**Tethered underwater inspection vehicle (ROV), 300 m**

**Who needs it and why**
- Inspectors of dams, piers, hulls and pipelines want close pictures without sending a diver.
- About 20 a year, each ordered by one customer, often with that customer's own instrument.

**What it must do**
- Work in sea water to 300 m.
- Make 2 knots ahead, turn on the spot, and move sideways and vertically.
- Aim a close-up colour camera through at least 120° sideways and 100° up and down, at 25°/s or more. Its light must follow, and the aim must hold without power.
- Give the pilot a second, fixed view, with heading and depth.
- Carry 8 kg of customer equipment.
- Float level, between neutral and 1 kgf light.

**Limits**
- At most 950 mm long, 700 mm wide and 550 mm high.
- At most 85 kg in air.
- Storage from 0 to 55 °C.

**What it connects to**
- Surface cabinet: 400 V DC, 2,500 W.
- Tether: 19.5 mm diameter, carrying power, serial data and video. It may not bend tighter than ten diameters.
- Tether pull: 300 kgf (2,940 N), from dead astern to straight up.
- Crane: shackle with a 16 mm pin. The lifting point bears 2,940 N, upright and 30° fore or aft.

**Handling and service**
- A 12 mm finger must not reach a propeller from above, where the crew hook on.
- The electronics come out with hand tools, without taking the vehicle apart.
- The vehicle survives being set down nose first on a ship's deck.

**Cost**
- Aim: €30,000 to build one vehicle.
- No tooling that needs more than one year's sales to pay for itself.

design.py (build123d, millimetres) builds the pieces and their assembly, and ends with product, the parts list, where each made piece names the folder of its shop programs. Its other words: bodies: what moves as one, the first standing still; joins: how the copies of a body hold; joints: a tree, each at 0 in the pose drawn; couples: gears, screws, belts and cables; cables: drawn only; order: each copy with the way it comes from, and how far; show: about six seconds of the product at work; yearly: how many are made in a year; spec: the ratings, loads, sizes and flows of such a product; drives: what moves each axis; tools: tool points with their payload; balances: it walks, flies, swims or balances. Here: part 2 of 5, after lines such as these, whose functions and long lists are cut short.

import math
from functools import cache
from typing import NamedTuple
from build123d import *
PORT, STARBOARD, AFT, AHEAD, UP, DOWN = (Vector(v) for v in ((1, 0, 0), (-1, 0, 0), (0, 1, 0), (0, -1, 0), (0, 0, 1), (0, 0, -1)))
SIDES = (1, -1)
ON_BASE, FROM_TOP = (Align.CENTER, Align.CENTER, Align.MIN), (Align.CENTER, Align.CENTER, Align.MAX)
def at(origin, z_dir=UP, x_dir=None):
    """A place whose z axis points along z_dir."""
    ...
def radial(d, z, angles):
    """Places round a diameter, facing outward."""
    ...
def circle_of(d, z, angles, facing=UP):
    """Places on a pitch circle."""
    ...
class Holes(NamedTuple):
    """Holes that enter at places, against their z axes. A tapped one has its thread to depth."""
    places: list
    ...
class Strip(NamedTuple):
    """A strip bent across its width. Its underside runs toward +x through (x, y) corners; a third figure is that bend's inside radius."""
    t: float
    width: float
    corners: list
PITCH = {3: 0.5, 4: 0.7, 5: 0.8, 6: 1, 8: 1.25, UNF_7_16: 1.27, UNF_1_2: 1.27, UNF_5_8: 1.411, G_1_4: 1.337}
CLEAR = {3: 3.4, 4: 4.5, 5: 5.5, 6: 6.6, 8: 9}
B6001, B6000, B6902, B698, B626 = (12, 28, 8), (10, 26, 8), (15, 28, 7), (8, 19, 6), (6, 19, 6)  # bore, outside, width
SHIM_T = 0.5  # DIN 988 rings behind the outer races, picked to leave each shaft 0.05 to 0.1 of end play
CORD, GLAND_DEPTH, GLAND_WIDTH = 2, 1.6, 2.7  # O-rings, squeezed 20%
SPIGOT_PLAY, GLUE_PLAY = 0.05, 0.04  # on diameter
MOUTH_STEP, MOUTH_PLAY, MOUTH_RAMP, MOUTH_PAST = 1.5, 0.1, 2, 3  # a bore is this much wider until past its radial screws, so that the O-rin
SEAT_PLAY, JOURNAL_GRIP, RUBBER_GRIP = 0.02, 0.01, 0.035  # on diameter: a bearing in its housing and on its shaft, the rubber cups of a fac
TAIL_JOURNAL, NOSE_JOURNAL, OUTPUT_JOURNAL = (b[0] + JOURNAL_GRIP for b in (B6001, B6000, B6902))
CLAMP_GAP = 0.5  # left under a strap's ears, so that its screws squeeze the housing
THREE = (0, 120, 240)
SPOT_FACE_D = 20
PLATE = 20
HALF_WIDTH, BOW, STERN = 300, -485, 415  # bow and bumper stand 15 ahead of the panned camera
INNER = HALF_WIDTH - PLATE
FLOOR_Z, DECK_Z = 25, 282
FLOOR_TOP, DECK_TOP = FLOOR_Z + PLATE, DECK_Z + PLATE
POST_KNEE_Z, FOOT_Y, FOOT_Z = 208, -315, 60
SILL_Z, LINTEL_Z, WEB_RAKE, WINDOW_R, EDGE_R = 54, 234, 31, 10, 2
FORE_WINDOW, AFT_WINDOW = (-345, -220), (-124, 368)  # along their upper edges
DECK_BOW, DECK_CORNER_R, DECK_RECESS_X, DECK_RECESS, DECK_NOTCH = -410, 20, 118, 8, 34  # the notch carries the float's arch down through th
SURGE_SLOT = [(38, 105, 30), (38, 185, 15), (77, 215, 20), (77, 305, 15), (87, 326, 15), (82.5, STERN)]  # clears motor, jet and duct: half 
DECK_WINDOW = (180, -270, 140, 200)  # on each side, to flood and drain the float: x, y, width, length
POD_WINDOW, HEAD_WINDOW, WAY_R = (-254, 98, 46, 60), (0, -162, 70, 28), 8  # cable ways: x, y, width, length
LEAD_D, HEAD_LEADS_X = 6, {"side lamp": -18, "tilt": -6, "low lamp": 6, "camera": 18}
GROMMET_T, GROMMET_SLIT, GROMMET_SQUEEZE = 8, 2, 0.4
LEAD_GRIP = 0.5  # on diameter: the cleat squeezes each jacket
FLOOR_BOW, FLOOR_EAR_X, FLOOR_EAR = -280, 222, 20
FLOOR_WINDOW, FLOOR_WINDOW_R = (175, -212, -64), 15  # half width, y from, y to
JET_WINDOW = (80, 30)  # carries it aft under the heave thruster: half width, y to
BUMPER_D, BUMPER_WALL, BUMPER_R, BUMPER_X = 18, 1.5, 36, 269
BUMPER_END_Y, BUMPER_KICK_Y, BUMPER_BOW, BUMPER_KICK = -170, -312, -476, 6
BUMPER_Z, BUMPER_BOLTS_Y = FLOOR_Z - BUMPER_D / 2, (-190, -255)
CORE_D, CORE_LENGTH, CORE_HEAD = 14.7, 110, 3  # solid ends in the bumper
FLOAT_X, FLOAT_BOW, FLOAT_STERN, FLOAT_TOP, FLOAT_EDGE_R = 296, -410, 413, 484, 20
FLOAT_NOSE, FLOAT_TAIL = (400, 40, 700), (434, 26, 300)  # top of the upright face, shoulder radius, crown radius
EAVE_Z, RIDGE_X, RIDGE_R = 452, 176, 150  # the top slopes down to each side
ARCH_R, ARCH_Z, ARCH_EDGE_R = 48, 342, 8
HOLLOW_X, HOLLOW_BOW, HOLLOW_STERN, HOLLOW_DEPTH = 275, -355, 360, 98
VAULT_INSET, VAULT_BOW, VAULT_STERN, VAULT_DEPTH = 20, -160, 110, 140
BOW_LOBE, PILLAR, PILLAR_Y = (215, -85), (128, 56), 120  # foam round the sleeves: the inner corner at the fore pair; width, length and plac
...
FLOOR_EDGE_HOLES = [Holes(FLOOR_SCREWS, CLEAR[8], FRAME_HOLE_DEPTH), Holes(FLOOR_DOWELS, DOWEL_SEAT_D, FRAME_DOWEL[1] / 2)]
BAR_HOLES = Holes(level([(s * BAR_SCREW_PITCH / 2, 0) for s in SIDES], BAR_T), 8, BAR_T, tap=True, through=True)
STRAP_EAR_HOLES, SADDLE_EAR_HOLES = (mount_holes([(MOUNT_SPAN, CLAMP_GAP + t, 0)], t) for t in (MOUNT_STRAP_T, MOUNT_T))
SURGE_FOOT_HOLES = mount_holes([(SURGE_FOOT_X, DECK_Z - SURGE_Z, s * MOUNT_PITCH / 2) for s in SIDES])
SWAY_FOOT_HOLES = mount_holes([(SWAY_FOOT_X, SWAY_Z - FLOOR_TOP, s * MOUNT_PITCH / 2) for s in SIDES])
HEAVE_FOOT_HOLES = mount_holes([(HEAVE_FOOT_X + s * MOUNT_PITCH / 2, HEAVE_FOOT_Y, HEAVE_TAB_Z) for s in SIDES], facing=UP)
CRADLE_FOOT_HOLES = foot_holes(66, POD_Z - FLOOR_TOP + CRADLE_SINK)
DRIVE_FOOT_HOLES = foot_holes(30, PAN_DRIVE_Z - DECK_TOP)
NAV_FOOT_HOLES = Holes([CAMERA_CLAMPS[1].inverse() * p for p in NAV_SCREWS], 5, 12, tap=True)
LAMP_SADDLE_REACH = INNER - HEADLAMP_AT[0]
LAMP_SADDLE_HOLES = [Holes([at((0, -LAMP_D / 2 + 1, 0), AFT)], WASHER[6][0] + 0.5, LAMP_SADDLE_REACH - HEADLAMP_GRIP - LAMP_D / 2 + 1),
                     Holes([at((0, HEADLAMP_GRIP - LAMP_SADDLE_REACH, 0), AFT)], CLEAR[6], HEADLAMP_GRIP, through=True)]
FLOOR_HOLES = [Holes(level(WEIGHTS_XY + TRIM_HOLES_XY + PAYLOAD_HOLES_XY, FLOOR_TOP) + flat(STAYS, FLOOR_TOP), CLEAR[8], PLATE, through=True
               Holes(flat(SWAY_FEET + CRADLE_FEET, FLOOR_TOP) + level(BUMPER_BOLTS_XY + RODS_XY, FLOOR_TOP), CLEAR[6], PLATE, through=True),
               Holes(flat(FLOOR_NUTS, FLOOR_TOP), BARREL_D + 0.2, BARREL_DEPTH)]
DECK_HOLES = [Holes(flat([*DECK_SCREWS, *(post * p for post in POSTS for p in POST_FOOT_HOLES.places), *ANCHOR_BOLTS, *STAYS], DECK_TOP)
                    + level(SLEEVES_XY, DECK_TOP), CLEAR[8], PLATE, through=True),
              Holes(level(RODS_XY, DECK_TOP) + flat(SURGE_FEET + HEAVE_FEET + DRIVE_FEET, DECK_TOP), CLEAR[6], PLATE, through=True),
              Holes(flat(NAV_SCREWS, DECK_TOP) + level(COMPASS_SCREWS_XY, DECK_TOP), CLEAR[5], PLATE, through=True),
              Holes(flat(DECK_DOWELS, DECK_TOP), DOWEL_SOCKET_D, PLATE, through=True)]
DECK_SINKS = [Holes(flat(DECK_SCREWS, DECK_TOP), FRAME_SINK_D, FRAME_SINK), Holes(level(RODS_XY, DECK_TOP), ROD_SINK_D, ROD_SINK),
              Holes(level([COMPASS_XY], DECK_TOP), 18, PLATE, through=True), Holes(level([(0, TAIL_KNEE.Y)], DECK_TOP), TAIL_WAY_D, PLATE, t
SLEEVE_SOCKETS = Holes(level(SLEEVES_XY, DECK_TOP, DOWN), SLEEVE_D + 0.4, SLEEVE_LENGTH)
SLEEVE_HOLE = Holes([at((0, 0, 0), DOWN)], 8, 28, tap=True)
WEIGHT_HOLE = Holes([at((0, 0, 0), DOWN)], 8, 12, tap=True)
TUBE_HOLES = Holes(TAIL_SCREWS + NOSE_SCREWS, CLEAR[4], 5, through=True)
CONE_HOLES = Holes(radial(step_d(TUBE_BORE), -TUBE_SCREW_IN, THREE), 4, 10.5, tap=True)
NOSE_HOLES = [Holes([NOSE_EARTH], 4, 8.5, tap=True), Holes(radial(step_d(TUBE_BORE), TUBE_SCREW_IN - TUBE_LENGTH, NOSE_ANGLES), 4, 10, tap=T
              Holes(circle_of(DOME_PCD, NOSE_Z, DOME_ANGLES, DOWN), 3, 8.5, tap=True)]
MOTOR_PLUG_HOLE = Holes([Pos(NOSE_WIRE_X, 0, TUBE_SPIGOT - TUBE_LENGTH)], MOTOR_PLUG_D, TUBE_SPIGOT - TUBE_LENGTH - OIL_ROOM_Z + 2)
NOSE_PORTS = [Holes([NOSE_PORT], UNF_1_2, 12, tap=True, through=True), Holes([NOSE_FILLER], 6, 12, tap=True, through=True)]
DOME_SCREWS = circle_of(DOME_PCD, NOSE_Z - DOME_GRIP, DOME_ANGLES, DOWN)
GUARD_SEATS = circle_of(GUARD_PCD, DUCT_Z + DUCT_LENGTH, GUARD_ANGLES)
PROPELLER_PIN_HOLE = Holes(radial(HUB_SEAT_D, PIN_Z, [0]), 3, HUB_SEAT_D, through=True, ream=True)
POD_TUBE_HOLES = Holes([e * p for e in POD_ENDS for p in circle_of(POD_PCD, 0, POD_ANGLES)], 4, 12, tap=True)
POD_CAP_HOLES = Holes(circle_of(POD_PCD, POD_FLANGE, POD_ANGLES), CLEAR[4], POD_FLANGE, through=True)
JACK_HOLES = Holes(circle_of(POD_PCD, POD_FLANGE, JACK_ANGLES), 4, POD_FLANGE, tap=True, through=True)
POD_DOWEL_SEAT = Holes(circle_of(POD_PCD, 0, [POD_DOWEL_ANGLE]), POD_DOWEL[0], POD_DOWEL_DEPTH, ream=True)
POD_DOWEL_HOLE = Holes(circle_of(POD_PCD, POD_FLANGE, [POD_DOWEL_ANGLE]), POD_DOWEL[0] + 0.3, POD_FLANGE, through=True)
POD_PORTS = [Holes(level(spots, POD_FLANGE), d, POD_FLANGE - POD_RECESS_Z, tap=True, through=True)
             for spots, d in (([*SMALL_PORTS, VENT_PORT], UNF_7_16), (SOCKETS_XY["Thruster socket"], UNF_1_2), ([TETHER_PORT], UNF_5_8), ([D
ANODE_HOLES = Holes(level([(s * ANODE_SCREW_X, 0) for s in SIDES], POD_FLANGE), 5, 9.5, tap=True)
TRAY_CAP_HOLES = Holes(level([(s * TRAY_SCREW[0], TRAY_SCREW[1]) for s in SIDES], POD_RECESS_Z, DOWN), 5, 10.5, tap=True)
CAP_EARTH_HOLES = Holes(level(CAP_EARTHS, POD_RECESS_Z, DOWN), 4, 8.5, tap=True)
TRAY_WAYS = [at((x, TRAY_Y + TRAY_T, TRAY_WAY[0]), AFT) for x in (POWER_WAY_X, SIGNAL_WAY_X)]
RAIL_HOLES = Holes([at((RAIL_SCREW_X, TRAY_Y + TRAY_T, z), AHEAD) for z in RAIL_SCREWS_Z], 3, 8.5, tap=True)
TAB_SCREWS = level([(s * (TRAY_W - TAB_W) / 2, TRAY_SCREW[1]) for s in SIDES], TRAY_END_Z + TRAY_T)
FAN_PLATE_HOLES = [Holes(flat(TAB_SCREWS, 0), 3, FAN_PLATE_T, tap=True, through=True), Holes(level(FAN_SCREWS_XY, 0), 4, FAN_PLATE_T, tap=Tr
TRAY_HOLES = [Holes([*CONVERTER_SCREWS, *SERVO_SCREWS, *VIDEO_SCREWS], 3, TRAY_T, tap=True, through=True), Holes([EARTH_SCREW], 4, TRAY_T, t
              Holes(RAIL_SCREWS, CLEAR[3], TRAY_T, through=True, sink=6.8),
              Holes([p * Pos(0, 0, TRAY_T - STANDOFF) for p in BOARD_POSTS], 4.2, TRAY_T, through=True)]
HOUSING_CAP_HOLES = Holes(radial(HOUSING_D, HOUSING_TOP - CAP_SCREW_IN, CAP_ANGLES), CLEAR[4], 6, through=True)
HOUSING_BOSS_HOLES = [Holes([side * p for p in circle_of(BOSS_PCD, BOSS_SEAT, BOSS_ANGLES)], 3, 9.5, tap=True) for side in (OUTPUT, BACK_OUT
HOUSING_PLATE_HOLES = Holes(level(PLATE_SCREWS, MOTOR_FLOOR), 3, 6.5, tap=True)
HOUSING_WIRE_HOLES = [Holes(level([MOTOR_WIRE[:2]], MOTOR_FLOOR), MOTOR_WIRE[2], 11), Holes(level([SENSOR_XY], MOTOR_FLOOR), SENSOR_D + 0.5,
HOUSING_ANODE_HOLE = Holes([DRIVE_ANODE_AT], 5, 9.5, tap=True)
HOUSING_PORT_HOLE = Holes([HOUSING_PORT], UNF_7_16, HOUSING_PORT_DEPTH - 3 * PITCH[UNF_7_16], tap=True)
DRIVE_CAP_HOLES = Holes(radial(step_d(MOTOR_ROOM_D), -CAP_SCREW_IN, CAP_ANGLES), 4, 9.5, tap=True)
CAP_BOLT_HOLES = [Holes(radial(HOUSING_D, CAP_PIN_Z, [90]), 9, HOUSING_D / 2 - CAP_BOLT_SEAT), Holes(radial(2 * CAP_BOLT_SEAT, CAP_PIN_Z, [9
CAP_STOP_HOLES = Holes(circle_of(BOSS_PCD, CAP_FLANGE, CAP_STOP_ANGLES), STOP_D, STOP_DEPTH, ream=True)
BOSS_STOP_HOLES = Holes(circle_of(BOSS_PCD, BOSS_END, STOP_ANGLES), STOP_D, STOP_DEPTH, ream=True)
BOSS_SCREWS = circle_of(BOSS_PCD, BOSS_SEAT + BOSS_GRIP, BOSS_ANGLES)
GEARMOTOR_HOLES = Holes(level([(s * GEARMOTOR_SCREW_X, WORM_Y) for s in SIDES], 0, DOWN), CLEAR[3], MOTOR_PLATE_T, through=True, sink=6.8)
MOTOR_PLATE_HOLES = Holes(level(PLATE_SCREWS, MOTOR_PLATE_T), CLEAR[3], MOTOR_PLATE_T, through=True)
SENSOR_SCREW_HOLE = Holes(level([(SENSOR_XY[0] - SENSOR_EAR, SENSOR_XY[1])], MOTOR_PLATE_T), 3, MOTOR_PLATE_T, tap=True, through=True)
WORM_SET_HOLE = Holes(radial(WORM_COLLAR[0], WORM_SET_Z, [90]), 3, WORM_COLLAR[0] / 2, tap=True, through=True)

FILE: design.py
TILT_BOLT_HOLES = Holes([p for s in SIDES for p in radial(SHAFT_END_D, s * ARM_BOLT_X, [90])], 5.1, SHAFT_END_D, through=True)

CAN_CAP_HOLES = [Holes(radial(step_d(CAN_BORE), -CAN_SCREW_IN, CAN_ANGLES), 3, 8, tap=True), Holes(level([(s * MODULE_SCREW_X, 0) for s in SIDES], -CAN_SPIGOT, DOWN), 3, 8, tap=True)]
HOLDER_HOLES = Holes(level([(s * HOLDER_SCREW_X, 0) for s in SIDES], -BULB_ROOM), 3, 6.5, tap=True)
LAMP_BODY_HOLES = Holes(circle_of(BASE_PCD, LAMP_JOINT_Z, BASE_ANGLES, DOWN), 3, 6, tap=True)
BASE_HOLES = Holes(circle_of(BASE_PCD, LAMP_JOINT_Z - BASE_FLANGE, BASE_ANGLES, DOWN), CLEAR[3], BASE_FLANGE, through=True)


def can_holes(length):
    return Holes(radial(CAN_D, CAN_SCREW_IN - length, CAN_ANGLES), CLEAR[3], 5, through=True)


def boss_holes(end):
    """Counterbores and screw holes of a bearing boss that ends at end."""
    return [Holes(circle_of(BOSS_PCD, end, BOSS_ANGLES), 6, end - BOSS_SEAT - BOSS_GRIP), Holes(BOSS_SCREWS, CLEAR[3], BOSS_GRIP, through=True)]


def strap_holes(clamp, seat=Location()):
    """A saddle's tapped holes for the strap screws."""
    return Holes([seat * p for p in clamp.mouths], clamp.screw, 3 * clamp.screw, tap=True)


def arm_holes(side):
    """An arm's socket for the tilt shaft, and its cross bolt: clear down to the shaft, tapped beyond."""
    return [Holes([at((side * ARM_X, 0, 0), STARBOARD * side)], SHAFT_END_D, TILT_SHAFT_END - ARM_X + 1),
            Holes([at((side * ARM_BOLT_X, ARM_HUB, 0), AFT)], 5.1, ARM_HUB), Holes([at((side * ARM_BOLT_X, 0, 0), AFT)], 5, 23, tap=True)]


# ---- Features
def outline(*corners):
    """A polygon through (x, y) corners. A third figure breaks that corner: a radius, or a chamfer if it is negative."""
    with BuildSketch() as sketch:
        Polygon(*(c[:2] for c in corners), align=None)
        for x, y, size in (c for c in corners if len(c) > 2):
            corner = sketch.vertices().sort_by_distance((x, y, 0))[0]
            fillet(corner, size) if size > 0 else chamfer(corner, -size)
    face = sketch.sketch.face()
    return face if face.normal_at().Z > 0 else -face


def mirrored(*corners):
    """The corners of one half, followed by those of the other."""
    return [*corners, *((-c[0], *c[1:]) for c in reversed(corners))]


def turn(*corners, mode=Mode.ADD):
    """Revolves a half section of (diameter, z) corners, broken as for outline, about z."""
    revolve(Plane.XZ * outline(*((c[0] / 2, *c[1:]) for c in corners)), Axis.Z, mode=mode)


def ring(outer, inner, z0, z1, mode=Mode.ADD):
    turn((inner, z0), (outer, z0), (outer, z1), (inner, z1), mode=mode)


def gland(bore, z, depth=GLAND_DEPTH, width=GLAND_WIDTH):
    """An O-ring groove in a spigot that enters bore."""
    ring(bore + 2, bore - 2 * depth, z - width / 2, z + width / 2, Mode.SUBTRACT)


def stepped_mouth(bore, z, way, screw_in):
    """The corners of a sealing bore, from its mouth at z inward: wide under the screws, then a ramp that squeezes the O-ring."""
    step = z + way * (screw_in + MOUTH_PAST)
    return [(bore + MOUTH_STEP, z, -0.5), (bore + MOUTH_STEP, step), (bore, step + way * MOUTH_RAMP)]


def stepped_spigot(bore, z, way, length, screw_in):
    """The corners of the spigot that enters it, from its tip back to its flange at z."""
    step = z + way * (screw_in + MOUTH_PAST)
    return [(bore - SPIGOT_PLAY, z + way * length, -1), (bore - SPIGOT_PLAY, step), (step_d(bore), step, -0.3), (step_d(bore), z)]


def drill(*patterns):
    """Cuts hole patterns. A blind tapped hole is drilled three pitches deeper than its thread."""
    for h in patterns:
        with Locations(*h.places):
            Cylinder(h.d / 2, h.depth, align=FROM_TOP, mode=Mode.SUBTRACT)
            if h.tap and not h.through:
                Cylinder(round(h.d - PITCH[h.d], 1) / 2, h.depth + 3 * PITCH[h.d], align=FROM_TOP, mode=Mode.SUBTRACT)
            if h.sink:
                Cone(0, h.sink / 2, h.sink / 2, align=FROM_TOP, mode=Mode.SUBTRACT)


def spot_face(places, d, height=15):
    with Locations(*places):
        Cylinder(d / 2, height, align=ON_BASE, mode=Mode.SUBTRACT)


def hexagon(flats, z0, z1, mode=Mode.ADD):
    with BuildSketch(Plane.XY.offset(z0)) as sketch:
        RegularPolygon(flats / 2, 6, major_radius=False)
    extrude(sketch.sketch, z1 - z0, mode=mode)


def bent_angle(t, radius, heel, lip, toe):
    """The section of a sheet angle in the (y, z) plane: its lip lies on z = 0 up to y = lip, its leg on y = heel out to z = toe."""
    t_z = math.copysign(t, toe)
    return Plane.YZ * outline((heel, 0, radius + t), (lip, 0), (lip, t_z), (heel + t, t_z, radius), (heel + t, toe), (heel, toe))


def bent_strip(strip):
    """Adds a strip, its width along z."""
    points = [Vector(c[:2]) for c in strip.corners]
    radii = [c[2] + strip.t * ((b - a).cross(d - b).Z > 0) for c, a, b, d in zip(strip.corners[1:], points, points[1:], points[2:])]
    with BuildSketch() as section:
        with BuildLine():
            FilletPolyline(*points, radius=radii)
            offset(amount=strip.t, side=Side.LEFT)
        make_face()
    extrude(section.sketch, strip.width / 2, both=True)


# ---- Frame
def side_frame(hatch=False):
    """Lies flat: x aft, y up, its outer face on top."""
    rake = (LINTEL_Z - SILL_Z) * math.tan(math.radians(WEB_RAKE))
    with BuildPart() as side:
        extrude(outline((BOW, DECK_Z, 4), (BOW, POST_KNEE_Z, 12), (FOOT_Y, FOOT_Z, 12), (FOOT_Y, 0, 4), (STERN, 0, 8), (STERN, DECK_Z, 3)), PLATE)
        for (front, back), back_rake in ((FORE_WINDOW, rake), (AFT_WINDOW, 0)):
            corners = (front, LINTEL_Z), (front + rake, SILL_Z), (back + back_rake, SILL_Z), (back, LINTEL_Z)
            extrude(outline(*((*c, WINDOW_R) for c in corners)), PLATE, mode=Mode.SUBTRACT)
        if hatch:
            drill(Holes([Pos(POD_Y, POD_Z, PLATE)], 2 * HATCH_R, PLATE))
        fillet(side.edges().group_by(Axis.Z)[-1], EDGE_R)
        drill(*SIDE_HOLES, *SIDE_INNER_HOLES, *SIDE_EDGE_HOLES)
    return side.part


def make_port_frame():
    return side_frame()


def make_starboard_frame():
    with BuildPart() as side:
        add(mirror(side_frame(hatch=True), Plane.YZ, mode=Mode.PRIVATE))
    return side.part


def make_deck():
    recess, notch = DECK_BOW + DECK_RECESS, DECK_BOW + DECK_NOTCH
    slot = [(SURGE_X + x, *rest) for x, *rest in mirrored(*SURGE_SLOT[::-1])]
    with BuildPart() as deck:
        with BuildSketch(Plane.XY.offset(DECK_Z)):
            add(outline(*mirrored((ARCH_R, notch, 12), (ARCH_R, recess, ARCH_EDGE_R), (DECK_RECESS_X - DECK_RECESS, recess, 8), (DECK_RECESS_X, DECK_BOW, 3), (HALF_WIDTH, DECK_BOW, DECK_CORNER_R),
                                  (HALF_WIDTH, STERN, 8), (*slot[0], 3), *slot[1:-1], (*slot[-1], 8))))
            with Locations((0, HEAVE_Y)):
                Circle(DECK_WELL_D / 2, mode=Mode.SUBTRACT)
            with Locations((0, HEAD_Y)):
                Circle(BOSS_D / 2 + 0.2, mode=Mode.SUBTRACT)
            for x, y, width, length in (POD_WINDOW, HEAD_WINDOW, *((s * DECK_WINDOW[0], *DECK_WINDOW[1:]) for s in SIDES)):
                with Locations((x, y)):
                    RectangleRounded(width, length, WAY_R, mode=Mode.SUBTRACT)
        extrude(amount=PLATE)
        drill(*DECK_HOLES, *DECK_SINKS, DECK_CLIP_HOLES)
    return deck.part


def make_lead_grommet():
    """Squeezed into the deck, it grips the head's four leads, which are pushed in through its slits."""
    width, length = (size + GROMMET_SQUEEZE for size in HEAD_WINDOW[2:])
    with BuildPart() as grommet:
        with BuildSketch():
            RectangleRounded(width, length, WAY_R + GROMMET_SQUEEZE / 2)
            with Locations(*((x, 0) for x in HEAD_LEADS_X.values())):
                Circle(LEAD_D / 2, mode=Mode.SUBTRACT)
                Rectangle(GROMMET_SLIT, length, align=(Align.CENTER, Align.MIN), mode=Mode.SUBTRACT)
        extrude(amount=GROMMET_T)
    return grommet.part


def floor_pockets():
    """Seats of the pod's cradles."""
    return [Pos(x, POD_Y) * RectangleRounded(SADDLE_T + 0.4, 2 * POD_CLAMP.half + 14, 6.5, mode=Mode.PRIVATE) for x in CRADLES_X]


def make_floor():
    pockets, (half, front, back) = floor_pockets(), FLOOR_WINDOW
    with BuildPart() as floor:
        with BuildSketch(Plane.XY.offset(FLOOR_Z)):
            add(outline(*mirrored((FLOOR_EAR_X - FLOOR_EAR, FLOOR_BOW, 12), (FLOOR_EAR_X, FLOOR_BOW - FLOOR_EAR, 12), (INNER, FLOOR_BOW - FLOOR_EAR), (INNER, STERN))))
            add(outline(*mirrored(*((*c, FLOOR_WINDOW_R) for c in ((half, front), (half, back), (JET_WINDOW[0], back), JET_WINDOW)))), mode=Mode.SUBTRACT)
        extrude(amount=PLATE)
        for pocket in pockets:
            extrude(Pos(0, 0, FLOOR_TOP) * pocket, -CRADLE_SINK, mode=Mode.SUBTRACT)
        drill(*FLOOR_HOLES, *FLOOR_EDGE_HOLES, FLOOR_CLIP_HOLES)
    return floor.part


def bumper_corners():
    rise = (BUMPER_KICK_Y - BUMPER_BOW) * math.tan(math.radians(BUMPER_KICK))
    return [Vector(c) for c in mirrored((BUMPER_X, BUMPER_END_Y, BUMPER_Z), (BUMPER_X, BUMPER_KICK_Y, BUMPER_Z), (BUMPER_X, BUMPER_BOW, BUMPER_Z + rise))]


def make_bumper():
    corners = bumper_corners()
    with BuildPart() as bumper:
        with BuildLine():
            FilletPolyline(*corners, radius=BUMPER_R)
        with BuildSketch(Plane(corners[0], z_dir=AHEAD)):
            Circle(BUMPER_D / 2)
            Circle(BUMPER_D / 2 - BUMPER_WALL, mode=Mode.SUBTRACT)
        sweep()
        drill(BUMPER_HOLES)
    return bumper.part


def make_bumper_core():
    """Closes a leg of the bumper, TIG welded round its head, and takes the bolts."""
    with BuildPart() as core:
        turn((0, -CORE_HEAD), (BUMPER_D, -CORE_HEAD, 1.5), (BUMPER_D, 0), (CORE_D, 0), (CORE_D, CORE_LENGTH, -1), (0, CORE_LENGTH))
        drill(CORE_HOLES)
    return core.part


def make_lift_post():
    """A bent strip whose splayed legs take a fore-and-aft pull along their length."""
    inside, outside, toe = POST_BEND_R, POST_BEND_R + POST_T, POST_SPREAD + POST_FOOT
    setback = POST_T * math.tan(math.radians(45 - POST_SPLAY / 2))
    section = outline(*mirrored((POST_TOP / 2, POST_H, outside), (POST_SPREAD, POST_T, inside), (toe, POST_T), (toe, 0),
                                (POST_SPREAD - setback, 0, outside), (POST_TOP / 2 - setback, POST_H - POST_T, inside)))
    with BuildPart() as post:
        extrude(Plane.YZ * section, POST_W / 2, both=True)
        with BuildSketch(*(Plane(Pos(0, s * (POST_TOP / 2 + POST_SPREAD) / 2, (POST_H + POST_T) / 2) * Rot(s * (POST_SPLAY - 90), 0, 0)) for s in SIDES)):
            SlotOverall(*POST_SLOT, rotation=90)
        extrude(amount=-POST_T, mode=Mode.SUBTRACT)
        drill(POST_FOOT_HOLES, POST_TOP_HOLES)
    return post.part


def lift_plan():
    end = POST_X + POST_W / 2
    with BuildSketch() as plan:
        add(outline(*mirrored((LIFT_CROWN_X, LIFT_CROWN, 20), (LIFT_CROWN_X + 2 * (LIFT_CROWN - LIFT_END), LIFT_END, 40), (end, LIFT_END, 3), (end, 0))))
        with Locations((0, LIFT_EYE_Z)):
            Circle(LIFT_EYE_D / 2, mode=Mode.SUBTRACT)  # takes a 16 mm shackle pin
    return plan.sketch.face()


def make_lift_bridge():
    plan = lift_plan()
    with BuildPart() as bridge:
        extrude(Plane.XZ * plan, LIFT_T / 2, both=True)
        drill(LIFT_HOLES)
    return bridge.part


ANCHOR = Strip(ANCHOR_T, ANCHOR_W, [(-ANCHOR_SPREAD - ANCHOR_FOOT, 0), (-ANCHOR_SPREAD, 0, ANCHOR_BEND_R), (-ANCHOR_RIDGE, ANCHOR_H, ANCHOR_BEND_R), (0, 0, ANCHOR_BEND_R), (ANCHOR_FOOT, 0)])


def make_tether_anchor():
    """Takes the tether's pull into the deck and, by the stays, into the floor, so that none reaches its plug."""
    with BuildPart() as anchor:
        bent_strip(ANCHOR)
        drill(ANCHOR_BORE_HOLE, ANCHOR_HOLES)
    return anchor.part


# ---- Float
def crown(end, shape):
    """Where the shoulder arc of one end meets its crown arc, and where that meets the flat top."""
    z, shoulder, sweep_r = shape
    inward = -math.copysign(1, end)
    small = Vector(end + inward * shoulder, z)
    large = Vector(small.X + inward * math.sqrt((sweep_r - shoulder) ** 2 - (z - FLOAT_TOP + sweep_r) ** 2), FLOAT_TOP - sweep_r)
    return large + (small - large).normalized() * sweep_r, Vector(large.X, FLOAT_TOP)


def float_section():
    return mirrored((RIDGE_X, FLOAT_TOP, RIDGE_R), (FLOAT_X, EAVE_Z, FLOAT_EDGE_R), (FLOAT_X, DECK_TOP))


def float_rooms():
    """The hollow under the float, and the vault above it, each with its depth. They trim the lift to the vehicle's weight."""
    x, aft = BOW_LOBE
    with BuildSketch() as hollow:
        add(outline(*mirrored((x, HOLLOW_BOW, 25), (x, aft, 25), (HOLLOW_X, aft, 15), (HOLLOW_X, HOLLOW_STERN, 15))))
        with Locations((0, PILLAR_Y)):
            RectangleRounded(*PILLAR, 25, mode=Mode.SUBTRACT)
    side, beside, before = x - VAULT_INSET, PILLAR[0] / 2 + VAULT_INSET, PILLAR_Y - PILLAR[1] / 2 - VAULT_INSET
    vault = outline(*mirrored((side, VAULT_BOW, 25), (side, VAULT_STERN, 25), (beside, VAULT_STERN, 15), (beside, before, 12)))
    return [(hollow.sketch.face(), HOLLOW_DEPTH), (vault, VAULT_DEPTH)]


def float_well():
    """The opening for the heave thruster, and aft of it for the lift bridge and its shackle."""
    with BuildSketch() as well:
        with Locations((0, HEAVE_Y)):
            Circle(WELL_D / 2)
        with Locations((0, LIFT_Y)):
            SlotOverall(*LIFT_SLOT)
            RectangleRounded(SHACKLE_ROOM, SHACKLE_ROOM, 25)
    return well.sketch.face()


def fairlead():
    """The notch in which the tether swings from astern to upright, and to each side."""
    flare = FAIRLEAD_R / 2
    return outline(*mirrored((FAIRLEAD_X, FAIRLEAD_BOW, 30), (FAIRLEAD_X, FAIRLEAD_KNEE, FAIRLEAD_R), (FAIRLEAD_X + flare, FAIRLEAD_KNEE + flare, 15), (FAIRLEAD_X + flare, FAIRLEAD_KNEE + flare + 25, 15)))

def make_float():
    """Its outside is laid up by hand with 0.8 of glass cloth in epoxy and faired before it is painted; the skin is not drawn."""
    (nose, nose_top), (tail, tail_top) = crown(FLOAT_BOW, FLOAT_NOSE), crown(FLOAT_STERN, FLOAT_TAIL)
    bow, stern = (FLOAT_BOW, FLOAT_NOSE[0]), (FLOAT_STERN, FLOAT_TAIL[0])
    with BuildPart() as block:
        with BuildSketch(Plane.YZ):
            with BuildLine():
                RadiusArc(bow, nose, FLOAT_NOSE[1])
                RadiusArc(nose, nose_top, FLOAT_NOSE[2])
                Line(nose_top, tail_top)
                RadiusArc(tail_top, tail, FLOAT_TAIL[2])
                RadiusArc(tail, stern, FLOAT_TAIL[1])
                Polyline(stern, (FLOAT_STERN, DECK_TOP), (FLOAT_BOW, DECK_TOP), bow)
            make_face()
        extrude(amount=FLOAT_X, both=True)
        fillet([e for e in block.edges() if abs(e.center().X) > FLOAT_X - 1 and e.center().Z > DECK_TOP + 1], FLOAT_EDGE_R)
        extrude(Plane.XZ * outline(*float_section()), FLOAT_STERN + 1, both=True, mode=Mode.INTERSECT)
        with BuildSketch(Plane.XZ.offset(-HOLLOW_BOW)):
            with Locations((0, ARCH_Z - 50)):
                SlotCenterToCenter(100, 2 * ARCH_R, rotation=90)
        extrude(amount=HOLLOW_BOW - FLOAT_BOW, mode=Mode.SUBTRACT)
        fillet([e for e in block.edges() if e.center().Y < FLOAT_BOW + 0.01 and abs(e.center().X) < ARCH_R + 1 and DECK_TOP + 1 < e.center().Z < ARCH_Z + ARCH_R + 0.01
                and e.length < 4 * ARCH_R], ARCH_EDGE_R)
        for room, depth in float_rooms():
            extrude(Pos(0, 0, DECK_TOP) * room, depth, mode=Mode.SUBTRACT)
        for opening, z in ((float_well(), WELL_FLOOR), (fairlead(), DECK_TOP)):
            extrude(Pos(0, 0, z) * opening, FLOAT_TOP, UP, mode=Mode.SUBTRACT)
        drill(Holes([at((s * SURGE_X, FLOAT_STERN + 1, SURGE_Z), AFT) for s in SIDES], 2 * TUNNEL_R, FLOAT_STERN - HOLLOW_STERN + 30), SLEEVE_SOCKETS)
    return block.part


def make_float_sleeve():
    with BuildPart() as sleeve:
        turn((0, 0), (SLEEVE_D, 0, -0.5), (SLEEVE_D, SLEEVE_LENGTH, -1), (0, SLEEVE_LENGTH))
        drill(SLEEVE_HOLE)
    return sleeve.part


# ---- Ballast
def make_ballast_disc():
    with BuildPart() as disc:
        turn((0, 0), (DISC_D, 0, 4), (DISC_D, DISC_T, 11), (0, DISC_T))
        ring(DISC_D + 2, DISC_D - 2, *DISC_GROOVE_Z, Mode.SUBTRACT)
        drill(WEIGHT_HOLE)
    return disc.part


def make_trim_dome():
    with BuildPart() as dome:
        turn((0, 0), (DOME_D, 0, -1), (DOME_D, DOME_H, 22), (0, DOME_H))
        drill(WEIGHT_HOLE)
    return dome.part


def make_trim_puck():
    with BuildPart() as puck:
        turn((0, 0), (PUCK_D, 0, 3), (PUCK_D, PUCK_H, 4), (0, PUCK_H))
        ring(PUCK_D + 2, PUCK_D - 2, PUCK_H - 10, PUCK_H - 8, Mode.SUBTRACT)
        drill(WEIGHT_HOLE)
    return puck.part


def make_ballast_bar():
    with BuildPart() as bar:
        Box(BAR_LENGTH, BAR_W, BAR_T, align=ON_BASE)
        drill(BAR_HOLES)
    return bar.part


# ---- Thruster mounts
def half_clamp(t, *wing):
    """A bow over a thruster's waist. wing: its corners on one side, beyond the ear's bend."""
    r, flank = WAIST_D / 2, math.radians(MOUNT_FLANK)
    side = [((r - CLAMP_GAP * math.sin(flank)) / math.cos(flank), CLAMP_GAP, MOUNT_BEND_R), *wing]
    return Strip(t, MOUNT_W, [*mirrored(*side)[len(side):], (0, r / math.sin(flank), r), *side])


THRUSTER_STRAP = half_clamp(MOUNT_STRAP_T, (MOUNT_SPAN + MOUNT_EDGE, CLAMP_GAP))
SURGE_SADDLE = half_clamp(MOUNT_T, (SURGE_FOOT_X + MOUNT_EDGE, CLAMP_GAP))
SWAY_SADDLE = half_clamp(MOUNT_T, (SWAY_LEG_X, CLAMP_GAP, MOUNT_BEND_R), (SWAY_LEG_X, SWAY_Z - FLOOR_TOP - MOUNT_T, MOUNT_BEND_R), (SWAY_FOOT_X + MOUNT_EDGE, SWAY_Z - FLOOR_TOP - MOUNT_T))
HEAVE_SADDLE = half_clamp(MOUNT_T, (HEAVE_FOOT_X + MOUNT_W / 2, CLAMP_GAP))


def mount(strip, *holes):
    with BuildPart() as part:
        bent_strip(strip)
        drill(*holes)
    return part.part


def make_thruster_strap():
    return mount(THRUSTER_STRAP, STRAP_EAR_HOLES)


def make_surge_saddle():
    return mount(SURGE_SADDLE, SADDLE_EAR_HOLES, SURGE_FOOT_HOLES)


def make_sway_saddle():
    return mount(SWAY_SADDLE, SADDLE_EAR_HOLES, SWAY_FOOT_HOLES)


def make_heave_saddle():
    """A tab on each wing is folded to lie under the deck."""
    tab = bent_angle(MOUNT_T, MOUNT_BEND_R, CLAMP_GAP, HEAVE_FOOT_Y + MOUNT_EDGE, -HEAVE_TAB_Z)
    with BuildPart() as part:
        bent_strip(HEAVE_SADDLE)
        for s in SIDES:
            extrude(Pos(s * HEAVE_FOOT_X, 0, HEAVE_TAB_Z) * tab, MOUNT_W / 2, both=True)
        drill(SADDLE_EAR_HOLES, HEAVE_FOOT_HOLES)
    return part.part


# ---- Straps and saddles
def strap(c):
    inner, outer = c.d / 2, c.d / 2 + c.t
    with BuildPart() as band:
        with BuildSketch():
            add(outline(*mirrored((outer, 0), (outer, c.t - c.drop, c.bend), (c.half, c.t - c.drop), (c.half, -c.drop), (inner, -c.drop, c.bend + c.t), (inner, 0))[:6]))
            mirror(about=Plane.YZ)
            with BuildLine():
                CenterArc((0, 0), outer, 0, 180)
                Line((-outer, 0), (outer, 0))
            make_face()
            Circle(inner, mode=Mode.SUBTRACT)
        extrude(amount=c.width / 2, both=True)
        drill(Holes(c.heads, CLEAR[c.screw], c.t))
    return band.part


def make_pod_strap():
    return strap(POD_CLAMP)


def make_drive_strap():
    return strap(PAN_CLAMP)


def make_camera_strap():
    return strap(CAMERA_CLAMP)


def make_lamp_strap():
    return strap(LAMP_CLAMP)


def saddle(c, thickness, corners, *holes):
    """A block whose half outline runs on from the strap's ear through corners, with the seat for the housing."""
    with BuildPart() as block:
        with BuildSketch():
            add(outline(*mirrored((c.half, -c.seat, 2), *corners)))
            Circle(c.d / 2, mode=Mode.SUBTRACT)
        extrude(amount=thickness / 2, both=True)
        drill(*holes)
    return block.part


def plain_saddle(c, foot):
    return saddle(c, SADDLE_T, [(c.half, foot.places[0].position.Y, 1)], strap_holes(c), foot)


def make_pod_cradle():
    return plain_saddle(POD_CLAMP, CRADLE_FOOT_HOLES)


def make_drive_saddle():
    return plain_saddle(PAN_CLAMP, DRIVE_FOOT_HOLES)


def make_lamp_saddle():
    c = LAMP_CLAMP
    return saddle(c, LIGHT_SADDLE_T, [(c.half, -25, 4), (HEADLAMP_FOOT / 2, 8 - LAMP_SADDLE_REACH, 8), (HEADLAMP_FOOT / 2, -LAMP_SADDLE_REACH, 1)], strap_holes(c), *LAMP_SADDLE_HOLES)


def nav_saddle_blank():
    c = CAMERA_CLAMP
    return saddle(c, LIGHT_SADDLE_T, [(c.half, DECK_TOP - CAMERA_CLAMPS[1].position.Z - 4)], strap_holes(c))


def make_nav_saddle():
    blank = nav_saddle_blank()
    with BuildPart() as block:
        add(blank)
        split(bisect_by=Plane(NAV_FOOT_HOLES.places[0]), keep=Keep.BOTTOM)  # the sloping foot dips the camera
        drill(NAV_FOOT_HOLES)
    return block.part


def make_camera_arm():
    """Carries the colour camera on its outer face, and a lamp in the saddle underneath."""
    face, top, (x, y) = CAMERA_XY[0] - CAMERA_CLAMP.seat, CAMERA_XY[1] + CAMERA_CLAMP.half, LOW_LAMP_XY
    tip, lug, foot = x - LAMP_CLAMP.half, y + LOW_LAMP_LUG, y + LAMP_CLAMP.seat
    with BuildPart() as arm:
        with BuildSketch():
            add(outline((ARM_X, ARM_HUB, 2), (ARM_X, lug, 5), (tip, lug, 8), (tip, foot, 1), (face, foot, 1), (face, top, 2), (face - 20, top, 4), (ARM_X + 18, ARM_HUB, 6)))
            with Locations(CAMERA_XY):
                Circle(CAN_D / 2, mode=Mode.SUBTRACT)
            with Locations(LOW_LAMP_XY):
                Circle(LAMP_D / 2, mode=Mode.SUBTRACT)
        extrude(amount=ARM_T / 2, both=True)
        drill(*arm_holes(1), strap_holes(CAMERA_CLAMP, CAMERA_SEAT), strap_holes(LAMP_CLAMP, LOW_LAMP_SEAT))
    return arm.part


def make_lamp_arm():
    face, y, half = SIDE_LAMP_XY[0] + LAMP_CLAMP.seat, SIDE_LAMP_XY[1], LAMP_CLAMP.half
    with BuildPart() as arm:
        with BuildSketch():
            add(outline((-ARM_X, ARM_HUB, 2), (-ARM_X - 15, ARM_HUB, 5.5), (face + 19, y + half, 4), (face, y + half, 2), (face, y - half, 2), (-ARM_X, y - half, 4)))
            with Locations(SIDE_LAMP_XY):
                Circle(LAMP_D / 2, mode=Mode.SUBTRACT)
        extrude(amount=ARM_T / 2, both=True)
        drill(*arm_holes(-1), strap_holes(LAMP_CLAMP, SIDE_LAMP_SEAT))
    return arm.part


# ---- Thruster
def make_motor_tube():
    nose_seat, waist = TUBE_SPIGOT + 2 - TUBE_LENGTH, (MOUNT_W + WAIST_PLAY) / 2
    with BuildPart() as tube:
        turn(*stepped_mouth(TUBE_BORE, 0, -1, TUBE_SCREW_IN)[::-1], (TUBE_D, 0, -0.5), (TUBE_D, -TUBE_LENGTH, -0.5), *stepped_mouth(TUBE_BORE, -TUBE_LENGTH, 1, TUBE_SCREW_IN),
             (TUBE_BORE, nose_seat), (TUBE_STEP_D, nose_seat), (TUBE_STEP_D, STATOR_Z), (TUBE_BORE, STATOR_Z))
        ring(TUBE_D + 2, WAIST_D, WAIST_Z - waist, WAIST_Z + waist, Mode.SUBTRACT)
        drill(TUBE_HOLES)
    return tube.part


def make_tail_cone():
    race, (seat_d, seat) = B6001[1] + SEAT_PLAY, SEAL_SEAT
    with BuildPart() as cone:
        turn((race, -TUBE_SPIGOT, -0.5), *stepped_spigot(TUBE_BORE, 0, -1, TUBE_SPIGOT, TUBE_SCREW_IN), (TUBE_D, 0, -0.5), (TUBE_D, 4), (CONE_TIP_D, CONE_LENGTH), (13, CONE_LENGTH),
             (13, SEAL_Z + seat), (seat_d, SEAL_Z + seat), (seat_d, SEAL_Z, -0.4), (SEAL_ROOM_D, SEAL_Z), (SEAL_ROOM_D, 0), (race, 0))
        gland(TUBE_BORE, -TUBE_GLAND_IN)
        drill(CONE_HOLES)
    return cone.part


def make_nose_body():
    race, end = B6000[1] + SEAT_PLAY, TUBE_SPIGOT - TUBE_LENGTH
    with BuildPart() as nose:
        turn((race, end, -0.5), *stepped_spigot(TUBE_BORE, -TUBE_LENGTH, 1, TUBE_SPIGOT, TUBE_SCREW_IN), (TUBE_D, -TUBE_LENGTH, -0.5), (TUBE_D, NOSE_Z, -0.5), (OIL_ROOM_D, NOSE_Z, -0.5),
             (OIL_ROOM_D, OIL_ROOM_Z), (20, OIL_ROOM_Z), (20, NOSE_BEARING_Z - SHIM_T), (race, NOSE_BEARING_Z - SHIM_T))
        gland(TUBE_BORE, TUBE_GLAND_IN - TUBE_LENGTH)
        spot_face([NOSE_PORT, NOSE_FILLER], SPOT_FACE_D)
        drill(*NOSE_HOLES, MOTOR_PLUG_HOLE, *NOSE_PORTS)
    return nose.part


def make_nose_dome():
    """Clamps the diaphragm's rim, guides its fold, seats its spring and stops its piston both ways. The sea enters round the stem."""
    rim, stop, way = NOSE_Z - DIAPHRAGM_ROOM, PISTON_SKIRT_Z - STROKE, STEM_D + STEM_PLAY
    with BuildPart() as dome:
        turn((TUBE_D, NOSE_Z, -0.5), (TUBE_D, DOME_TIP_Z, 25), (way, DOME_TIP_Z), (way, SPRING_SEAT_Z), (SPRING_D + 1, SPRING_SEAT_Z), (SPRING_D + 1, stop, -1),
             (OIL_ROOM_D, stop), (OIL_ROOM_D, rim, 1), (DIAPHRAGM_D + 1, rim), (DIAPHRAGM_D + 1, NOSE_Z))
        with BuildSketch(Plane.XY.offset(NOSE_Z - DOME_GRIP)):
            with PolarLocations(TUBE_D / 2, len(DOME_ANGLES), DOME_ANGLES[0]):
                SlotCenterToCenter(TUBE_D - DOME_PCD, DOME_NOTCH)
        extrude(amount=-DOME_LENGTH, mode=Mode.SUBTRACT)
        drill(Holes(DOME_SCREWS, CLEAR[3], DOME_GRIP))
    return dome.part


def make_diaphragm_piston():
    """To fill a thruster at 20 C, a 7 mm fork is set between dome and clip until the oil plug is in. The ring on the stem then lies flush with the dome; a stem that sinks in shows a leak."""
    spigot_d, spigot_z, groove_z = PISTON_SPIGOT[0], PISTON_SKIRT_Z - PISTON_SPIGOT[1], STEM_CLIP_Z - E_CLIP[2] - 0.05
    with BuildPart() as piston:
        turn((0, PISTON_Z), (PISTON_D, PISTON_Z, 1.5), (PISTON_D, PISTON_SKIRT_Z, -0.5), (spigot_d, PISTON_SKIRT_Z), (spigot_d, spigot_z, -0.5), (STEM_D, spigot_z),
             (STEM_D, STEM_CLIP_Z - STEM_END, -0.5), (0, STEM_CLIP_Z - STEM_END))
        ring(STEM_D + 2, STEM_D - STEM_MARK, DOME_TIP_Z - STEM_MARK, DOME_TIP_Z, Mode.SUBTRACT)
        ring(STEM_D + 2, E_CLIP[1], groove_z, STEM_CLIP_Z, Mode.SUBTRACT)
    return piston.part


def make_diaphragm_spring():
    with BuildPart() as spring:
        ring(SPRING_D, SPRING_D - 2 * SPRING_WIRE, 0, SPRING_FITTED)
    return spring.part


def make_propeller_shaft():
    nose_shoulder, collar_d, tail_shoulder = NOSE_BEARING_Z + B6000[2], 16.5, -2 * B6001[2]
    with BuildPart() as shaft:
        turn((0, NOSE_BEARING_Z), (NOSE_JOURNAL, NOSE_BEARING_Z, -0.5), (NOSE_JOURNAL, nose_shoulder), (ROTOR_SEAT_D, nose_shoulder, -0.5), (ROTOR_SEAT_D, STATOR_Z + STACK),
             (collar_d, STATOR_Z + STACK), (collar_d, tail_shoulder), (TAIL_JOURNAL, tail_shoulder), (TAIL_JOURNAL, HUB_SHOULDER_Z, -0.2), (HUB_SEAT_D, HUB_SHOULDER_Z),
             (HUB_SEAT_D, SHAFT_THREAD_Z - 3, -0.4), (6.2, SHAFT_THREAD_Z - 3), (6.2, SHAFT_THREAD_Z), (8, SHAFT_THREAD_Z), (8, SHAFT_END_Z, -0.8), (0, SHAFT_END_Z))
        drill(PROPELLER_PIN_HOLE)
    return shaft.part


@cache
def make_propeller():
    with BuildPart() as blade:
        for radius, chord, thickness in BLADE:
            with BuildSketch(Plane((radius, 0, BLADE_Z), AFT, PORT).rotated((math.degrees(math.atan(PROPELLER_PITCH / (2 * math.pi * radius))), 0, 0))):
                with BuildLine():
                    for s in SIDES:
                        ThreePointArc((-chord / 2, s * BLADE_EDGE / 2), (0, s * thickness / 2), (chord / 2, s * BLADE_EDGE / 2))
                        Line((s * chord / 2, -BLADE_EDGE / 2), (s * chord / 2, BLADE_EDGE / 2))
                make_face()
        loft()
        Cylinder(PROPELLER_D / 2, 4 * BLADE_Z, mode=Mode.INTERSECT)
    with BuildPart() as propeller:
        turn((0, HUB_Z), (CONE_TIP_D, HUB_Z), (CONE_TIP_D - 4, HUB_Z + HUB_LENGTH, 2), (0, HUB_Z + HUB_LENGTH))
        with PolarLocations(0, 3):
            add(blade.part)
        turn((0, HUB_Z), (HUB_SEAT_D + 0.8, HUB_Z), (HUB_SEAT_D + 0.2, HUB_Z + 0.3), (HUB_SEAT_D + 0.2, HUB_Z + HUB_LENGTH), (0, HUB_Z + HUB_LENGTH), mode=Mode.SUBTRACT)
        with Locations((0, 0, HUB_Z)):
            Box(21, 3.3, PIN_Z - HUB_Z + 2, align=ON_BASE, mode=Mode.SUBTRACT)  # the drive pin's slot
    return propeller.part


def make_left_propeller():
    right = make_propeller()
    with BuildPart() as propeller:
        add(mirror(right, Plane.XZ, mode=Mode.PRIVATE))
    return propeller.part


def duct_struts(t, angles):
    """Join a duct's ring to its lip."""
    strut = outline((DUCT_RING_D / 2 - 2, 1 - 2 * TUBE_SCREW_IN), (DUCT_BORE / 2 + 5, DUCT_Z + 2), (DUCT_BORE / 2 + 2, DUCT_Z + 18), (DUCT_RING_D / 2 - 2, 1))
    for angle in angles:
        extrude(Rot(0, 0, angle) * (Plane.XZ * strut), t / 2, both=True)


def guard_vane(d, z):
    """A thin round-edged ring of a guard that stands on z."""
    turn(*((*c, 0.5) for c in ((d, z + 1), (d, z + GUARD_H - 1), (d - 2 * GUARD_VANE, z + GUARD_H - 1), (d - 2 * GUARD_VANE, z + 1))))


@cache
def make_duct():
    """An accelerating nozzle on three struts; its ring shares the tail cone's screws."""
    end, ring_z = DUCT_Z + DUCT_LENGTH, -2 * TUBE_SCREW_IN - 1
    with BuildPart() as duct:
        turn((DUCT_D + 1.5, DUCT_Z, 2.5), (DUCT_BORE + 2 * DUCT_WALL, DUCT_Z + 18, 40), (DUCT_BORE + 2 * DUCT_WALL, end - 24, 80), (DUCT_BORE + 11, end, 1),
             (DUCT_BORE + 5, end, 1), (DUCT_BORE, end - 24, 80), (DUCT_BORE, DUCT_Z + 16, 40), (DUCT_D - 11, DUCT_Z, 2.5))
        turn((TUBE_D + 0.3, ring_z, -0.8), (DUCT_RING_D, ring_z, 1.5), (DUCT_RING_D, 3, 1.5), (TUBE_D + 0.3, 3))
        duct_struts(STRUT_T, [angle + 60 for angle in THREE])
        drill(Holes(radial(DUCT_RING_D, -TUBE_SCREW_IN, THREE), CLEAR[4], 5))
    return duct.part


def make_heave_duct():
    """With three bosses for the guard over it, and rings of its own underneath."""
    plain, (boss_d, boss_h) = make_duct(), GUARD_BOSS
    with BuildPart() as duct:
        add(plain)
        with Locations(*GUARD_SEATS):
            Cylinder(boss_d / 2, boss_h, align=FROM_TOP)
        duct_struts(GUARD_SPOKE, GUARD_UNDER_ANGLES)
        for d in GUARD_UNDER:
            guard_vane(d, DUCT_Z - GUARD_H)
        drill(Holes(GUARD_SEATS, GUARD_PILOT_D, boss_h, through=True))
    return duct.part


def make_heave_guard():
    """Thin round-edged rings on spokes, edge-on to the jet."""
    z, rim_bore = DUCT_Z + DUCT_LENGTH, DUCT_BORE + 5
    vanes = [rim_bore - 2 * GUARD_GAP - 2 * k * (GUARD_GAP + GUARD_VANE) for k in range(5)]
    with BuildPart() as guard:
        ring(rim_bore + 5, rim_bore, z, z + GUARD_LUG)
        turn((rim_bore, z), (rim_bore + 4, z), (rim_bore + 4, z + GUARD_H, 0.9), (rim_bore, z + GUARD_H, 0.9))
        for d in vanes:
            guard_vane(d, z)
        for angle in range(0, 180, 360 // GUARD_SPOKES):
            with BuildSketch(Plane.YZ.rotated((0, 0, angle))):
                with Locations((0, z + GUARD_H / 2)):
                    RectangleRounded(GUARD_SPOKE, GUARD_H - 0.4, 0.9)
            extrude(amount=rim_bore / 2 + 0.5, both=True)
        with Locations(*GUARD_SEATS):
            Cylinder(GUARD_BOSS[0] / 2, GUARD_LUG, align=ON_BASE)
        drill(Holes([p * Pos(0, 0, GUARD_LUG) for p in GUARD_SEATS], CLEAR[3], GUARD_LUG, through=True))
    return guard.part


# ---- Pod
def make_pod_tube():
    bore, taper = POD_D - 2 * POD_WALL, POD_SEAT + POD_RAMP
    with BuildPart() as tube:
        turn((POD_SEAT_D, 0, -1), (POD_D, 0, -0.5), (POD_D, -POD_LENGTH, -0.5), (POD_SEAT_D, -POD_LENGTH, -1),
             (POD_SEAT_D, POD_SEAT - POD_LENGTH), (bore, taper - POD_LENGTH), (bore, -taper), (POD_SEAT_D, -POD_SEAT))
        drill(POD_TUBE_HOLES, POD_DOWEL_SEAT)
    return tube.part


def make_pod_cap():
    spigot = POD_SEAT_D - 2 * SPIGOT_PLAY
    with BuildPart() as cap:
        turn((0, POD_FLANGE), (POD_D, POD_FLANGE, -0.5), (POD_D, 0, -0.5), (spigot, 0), (spigot, -POD_SPIGOT, -1.5), (POD_RECESS_D, -POD_SPIGOT, -1), (POD_RECESS_D, POD_RECESS_Z), (0, POD_RECESS_Z))
        for z in POD_GLANDS_Z:
            gland(POD_SEAT_D, z, POD_GLAND_DEPTH, POD_GLAND_WIDTH)
        drill(POD_CAP_HOLES, JACK_HOLES)
    return cap.part


def make_connector_cap():
    plain = make_pod_cap()
    with BuildPart() as cap:
        add(plain)
        drill(*POD_PORTS, ANODE_HOLES, POD_DOWEL_HOLE, TRAY_CAP_HOLES, CAP_EARTH_HOLES)
    return cap.part


def make_tray():
    """Its lip is screwed to the connector cap, and its two tabs to the fan plate."""
    knee = 2 * TRAY_T
    with BuildPart() as tray:
        extrude(Pos(0, 0, POD_RECESS_Z) * bent_angle(TRAY_T, TRAY_T, TRAY_Y, TRAY_LIP_Y, TRAY_END_Z + knee + TRAY_T - POD_RECESS_Z), TRAY_W / 2, both=True)
        for screw in TAB_SCREWS:
            extrude(Pos(screw.position.X, 0, TRAY_END_Z) * bent_angle(TRAY_T, TRAY_T, TRAY_Y, TRAY_LIP_Y, knee + TRAY_T), TAB_W / 2, both=True)
        drill(*TRAY_HOLES, Holes([p * Pos(0, 0, TRAY_T) for p in TRAY_CAP_HOLES.places], CLEAR[5], TRAY_T), Holes(TAB_SCREWS, CLEAR[3], TRAY_T),
              Holes(TRAY_WAYS, TRAY_WAY[1], TRAY_T), Holes(level([VENT_PORT], POD_RECESS_Z), VENT_WAY_D, TRAY_T))
    return tray.part


def make_heat_rail():
    """Screwed along an edge of the tray; its curved face slides in the tube on thermal grease."""
    with BuildPart() as rail:
        with BuildSketch():
            with Locations((RAIL_X, TRAY_Y + TRAY_T)):
                Rectangle(POD_D / 2 - RAIL_X, RAIL_H, align=Align.MIN)
            Circle(RAIL_R, mode=Mode.INTERSECT)
        extrude(amount=RAIL_LENGTH / 2, both=True)
        drill(RAIL_HOLES)
    return rail.part


def make_fan_plate():
    """Its corners slide in the tube and carry the tray. The fan blows along the modules, and the air returns along the cold wall."""
    with BuildPart() as plate:
        with BuildSketch():
            Rectangle(TRAY_W, FAN_PLATE_H)
            Circle((POD_D - FAN_PLATE_PLAY) / 2 - POD_WALL, mode=Mode.INTERSECT)
            Circle(FAN_BORE / 2, mode=Mode.SUBTRACT)
        extrude(amount=-FAN_PLATE_T)
        chamfer(plate.faces().sort_by(Axis.Z)[0].outer_wire().edges(), FAN_PLATE_LEAD)
        drill(*FAN_PLATE_HOLES)
    return plate.part


def bare_board():
    with BuildPart() as board:
        with BuildSketch():
            Rectangle(BOARD_W, BOARD_L)
            with Locations(*BOARD_HOLES):
                Circle(1.6, mode=Mode.SUBTRACT)
        extrude(amount=BOARD_T)
    return board.part


def make_power_board():
    return bare_board()


def make_dimmer_board():
    return bare_board()


def make_control_board():
    return bare_board()


# ---- Pan and tilt drive
def housing_blank():
    with BuildPart() as blank:
        turn((0, HOUSING_END), (HOUSING_D, HOUSING_END, HOUSING_END_R), (HOUSING_D, HOUSING_TOP, -0.5), *stepped_mouth(MOTOR_ROOM_D, HOUSING_TOP, -1, CAP_SCREW_IN),
             (MOTOR_ROOM_D, MOTOR_FLOOR), (0, MOTOR_FLOOR))
    return blank.part


def make_drive_housing():
    blank = housing_blank()
    with BuildPart() as housing:
        add(blank)
        cross_bore = outline(*mirrored((BOSS_SEAT, CROSS_BORE_D / 2, -1), (BOSS_SEAT, BOSS_SPOT_D / 2), (HOUSING_D, BOSS_SPOT_D / 2), (HOUSING_D, 0)))
        revolve(Plane.XZ * cross_bore, Axis.X, mode=Mode.SUBTRACT)
        spot_face([HOUSING_PORT, DRIVE_ANODE_AT], SPOT_FACE_D)
        drill(*worm_bores(), *HOUSING_BOSS_HOLES, HOUSING_PLATE_HOLES, *HOUSING_WIRE_HOLES, HOUSING_PORT_HOLE, HOUSING_ANODE_HOLE, HOUSING_CAP_HOLES)
    return housing.part


def worm_bores():
    """From the motor room down: the H7 bore into which the worm slides with both its bearings, the seat of the lower shim, a relief."""
    floor, depth = [WORM_AXIS * Pos(0, 0, MOTOR_FLOOR)], MOTOR_FLOOR - FOOT_BEARING_Z
    return [Holes(floor, B626[1], depth, ream=True), Holes(floor, B626[1] - 0.2, depth + SHIM_T), Holes(floor, FOOT_SHIM[1], depth + 2)]

def make_drive_cap():
    """Closes the housing. On the column the pan shaft bottoms in its socket, and a cross bolt draws it against the socket's wall."""
    floor = CAP_HUB - CAP_SOCKET
    with BuildPart() as cap:
        turn((0, -CAP_SPIGOT), *stepped_spigot(MOTOR_ROOM_D, 0, -1, CAP_SPIGOT, CAP_SCREW_IN), (HOUSING_D, 0, -0.5), (HOUSING_D, CAP_FLANGE, -1), (CAP_HUB_D, CAP_FLANGE),
             (CAP_HUB_D, CAP_HUB, -0.5), (SHAFT_END_D, CAP_HUB, -0.5), (SHAFT_END_D, floor), (0, floor))
        gland(MOTOR_ROOM_D, -CAP_GLAND_IN)
        drill(DRIVE_CAP_HOLES, *CAP_BOLT_HOLES, CAP_STOP_HOLES)
    return cap.part


def make_lead_cleat():
    """Lies against the column under one of its cap screws. The leads snap in from behind."""
    first, last = min(CLEAT_LEADS_X.values()) - LEAD_D - 1, max(CLEAT_LEADS_X.values()) + LEAD_D + 1
    front, back, tab = HOUSING_D / 4, CLEAT_Y + LEAD_D, HOUSING_D / 2 + CLEAT_WALL
    with BuildPart() as cleat:
        with BuildSketch(Plane.XY.offset(CLEAT_Z)):
            add(outline((first, front), (last, front), (last, back, 2), (first, back, 2)))
            with Locations(*((x, CLEAT_Y) for x in CLEAT_LEADS_X.values())):
                Circle((LEAD_D - LEAD_GRIP) / 2, mode=Mode.SUBTRACT)
                Rectangle(CLEAT_SLIT, 2 * LEAD_D, align=(Align.CENTER, Align.MIN), mode=Mode.SUBTRACT)
        extrude(amount=CLEAT_T)
        extrude(Plane.XY.offset(CLEAT_Z) * outline(*mirrored((8, tab), (8, front))), HOUSING_TOP + 1 - CLEAT_Z)
        Cylinder(HOUSING_D / 2, 2 * HOUSING_TOP, align=ON_BASE, mode=Mode.SUBTRACT)
        drill(Holes(radial(2 * tab, HOUSING_TOP - CAP_SCREW_IN, [90]), CLEAR[4], CLEAT_WALL + 1))
    return cleat.part


def boss(end, bearing, *beyond):
    """A bearing boss along z from the middle of the drive; beyond: its corners from the outer end back to the bearing's shoulder."""
    spigot, start, seat = CROSS_BORE_D - SPIGOT_PLAY, BOSS_SEAT - BOSS_SPIGOT, B6902[1] + SEAT_PLAY
    shoulder = bearing + B6902[2] + SHIM_T
    with BuildPart() as part:
        turn((seat + 0.6, start, -0.5), (spigot, start, -1), (spigot, BOSS_SEAT), (BOSS_D, BOSS_SEAT, -0.5), (BOSS_D, end, -1), *beyond,
             (BOSS_THROAT_D, shoulder), (seat, shoulder), (seat, bearing - 1), (seat + 0.6, bearing - 2))
        gland(CROSS_BORE_D, BOSS_GLAND_X)
        drill(*boss_holes(end))
    return part.part


def make_bearing_boss():
    plain = boss(BOSS_END, BEARING_X, (OUTER_SEAL[1], BOSS_END, -0.5), (OUTER_SEAL[1], SEAL_WASHER_X), (SHAFT_SEAL[1], SEAL_WASHER_X, -0.5), (SHAFT_SEAL[1], SHAFT_SEAL_X),
                 (SEAL_WALL_BORE, SHAFT_SEAL_X), (SEAL_WALL_BORE, SHAFT_SEAL_X - SEAL_WALL), (BOSS_THROAT_D, SHAFT_SEAL_X - SEAL_WALL))
    with BuildPart() as part:
        add(plain)
        drill(BOSS_STOP_HOLES)
    return part.part


def make_blind_boss():
    floor = BLIND_BEARING_X + B6902[2] + 2
    return boss(BLIND_BOSS_END, BLIND_BEARING_X, (0, BLIND_BOSS_END), (0, floor), (BOSS_THROAT_D, floor))


def make_motor_plate():
    with BuildPart() as plate:
        with BuildSketch():
            Circle(MOTOR_ROOM_D / 2 - 0.5)
            for x, y, d in (MOTOR_WIRE, (*SENSOR_XY, SENSOR_D + 0.3), (0, WORM_Y, GEARMOTOR_PILOT_D + 0.2)):
                with Locations((x, y)):
                    Circle(d / 2, mode=Mode.SUBTRACT)
        extrude(amount=MOTOR_PLATE_T)
        drill(GEARMOTOR_HOLES, MOTOR_PLATE_HOLES, SENSOR_SCREW_HOLE)
    return plate.part


def worm_blank():
    collar_d, collar_z0, collar_z1 = WORM_COLLAR
    tip_d, top, socket = WORM_D + 2 * MODULE, NECK_BEARING_Z + B698[2], MOTOR_FLOOR + MOTOR_PLATE_T - GEARMOTOR_SHAFT[1] - 1
    foot_d, neck_d = (b[0] + WORM_JOURNAL_GRIP for b in (B626, B698))
    with BuildPart() as blank:
        turn((0, FOOT_BEARING_Z), (foot_d, FOOT_BEARING_Z, -0.3), (foot_d, WORM_FOOT), (9, WORM_FOOT), (9, -WORM_HALF), (tip_d, -WORM_HALF, -1), (tip_d, WORM_HALF), (9, WORM_HALF),
             (9, collar_z0), (collar_d, collar_z0), (collar_d, collar_z1), (10, collar_z1), (10, NECK_BEARING_Z), (neck_d, NECK_BEARING_Z), (neck_d, top, -0.3),
             (GEARMOTOR_SHAFT[0], top), (GEARMOTOR_SHAFT[0], socket), (0, socket))
    return blank.part


def make_worm():
    """Single start, right hand, case-hardened; it locks itself, and runs in synthetic gear grease."""
    root, out = WORM_D / 2 - 1.25 * MODULE, WORM_D / 2 + 1.2 * MODULE
    mouth = WORM_TIP / 2 + (out - root) * math.tan(math.radians(PRESSURE_ANGLE))
    blank = worm_blank()
    with BuildPart() as groove:
        sweep(Plane.XZ * outline((root, -WORM_TIP / 2), (out, -mouth), (out, mouth), (root, WORM_TIP / 2)), Helix(WORM_LEAD, WORM_LEAD, root, mode=Mode.PRIVATE), is_frenet=True)
    with BuildPart() as worm:
        add(blank)
        for turns in range(-4, 4):
            add(Pos(0, 0, (turns + 0.25) * WORM_LEAD) * groove.part, mode=Mode.SUBTRACT)
        drill(WORM_SET_HOLE)
    return worm.part
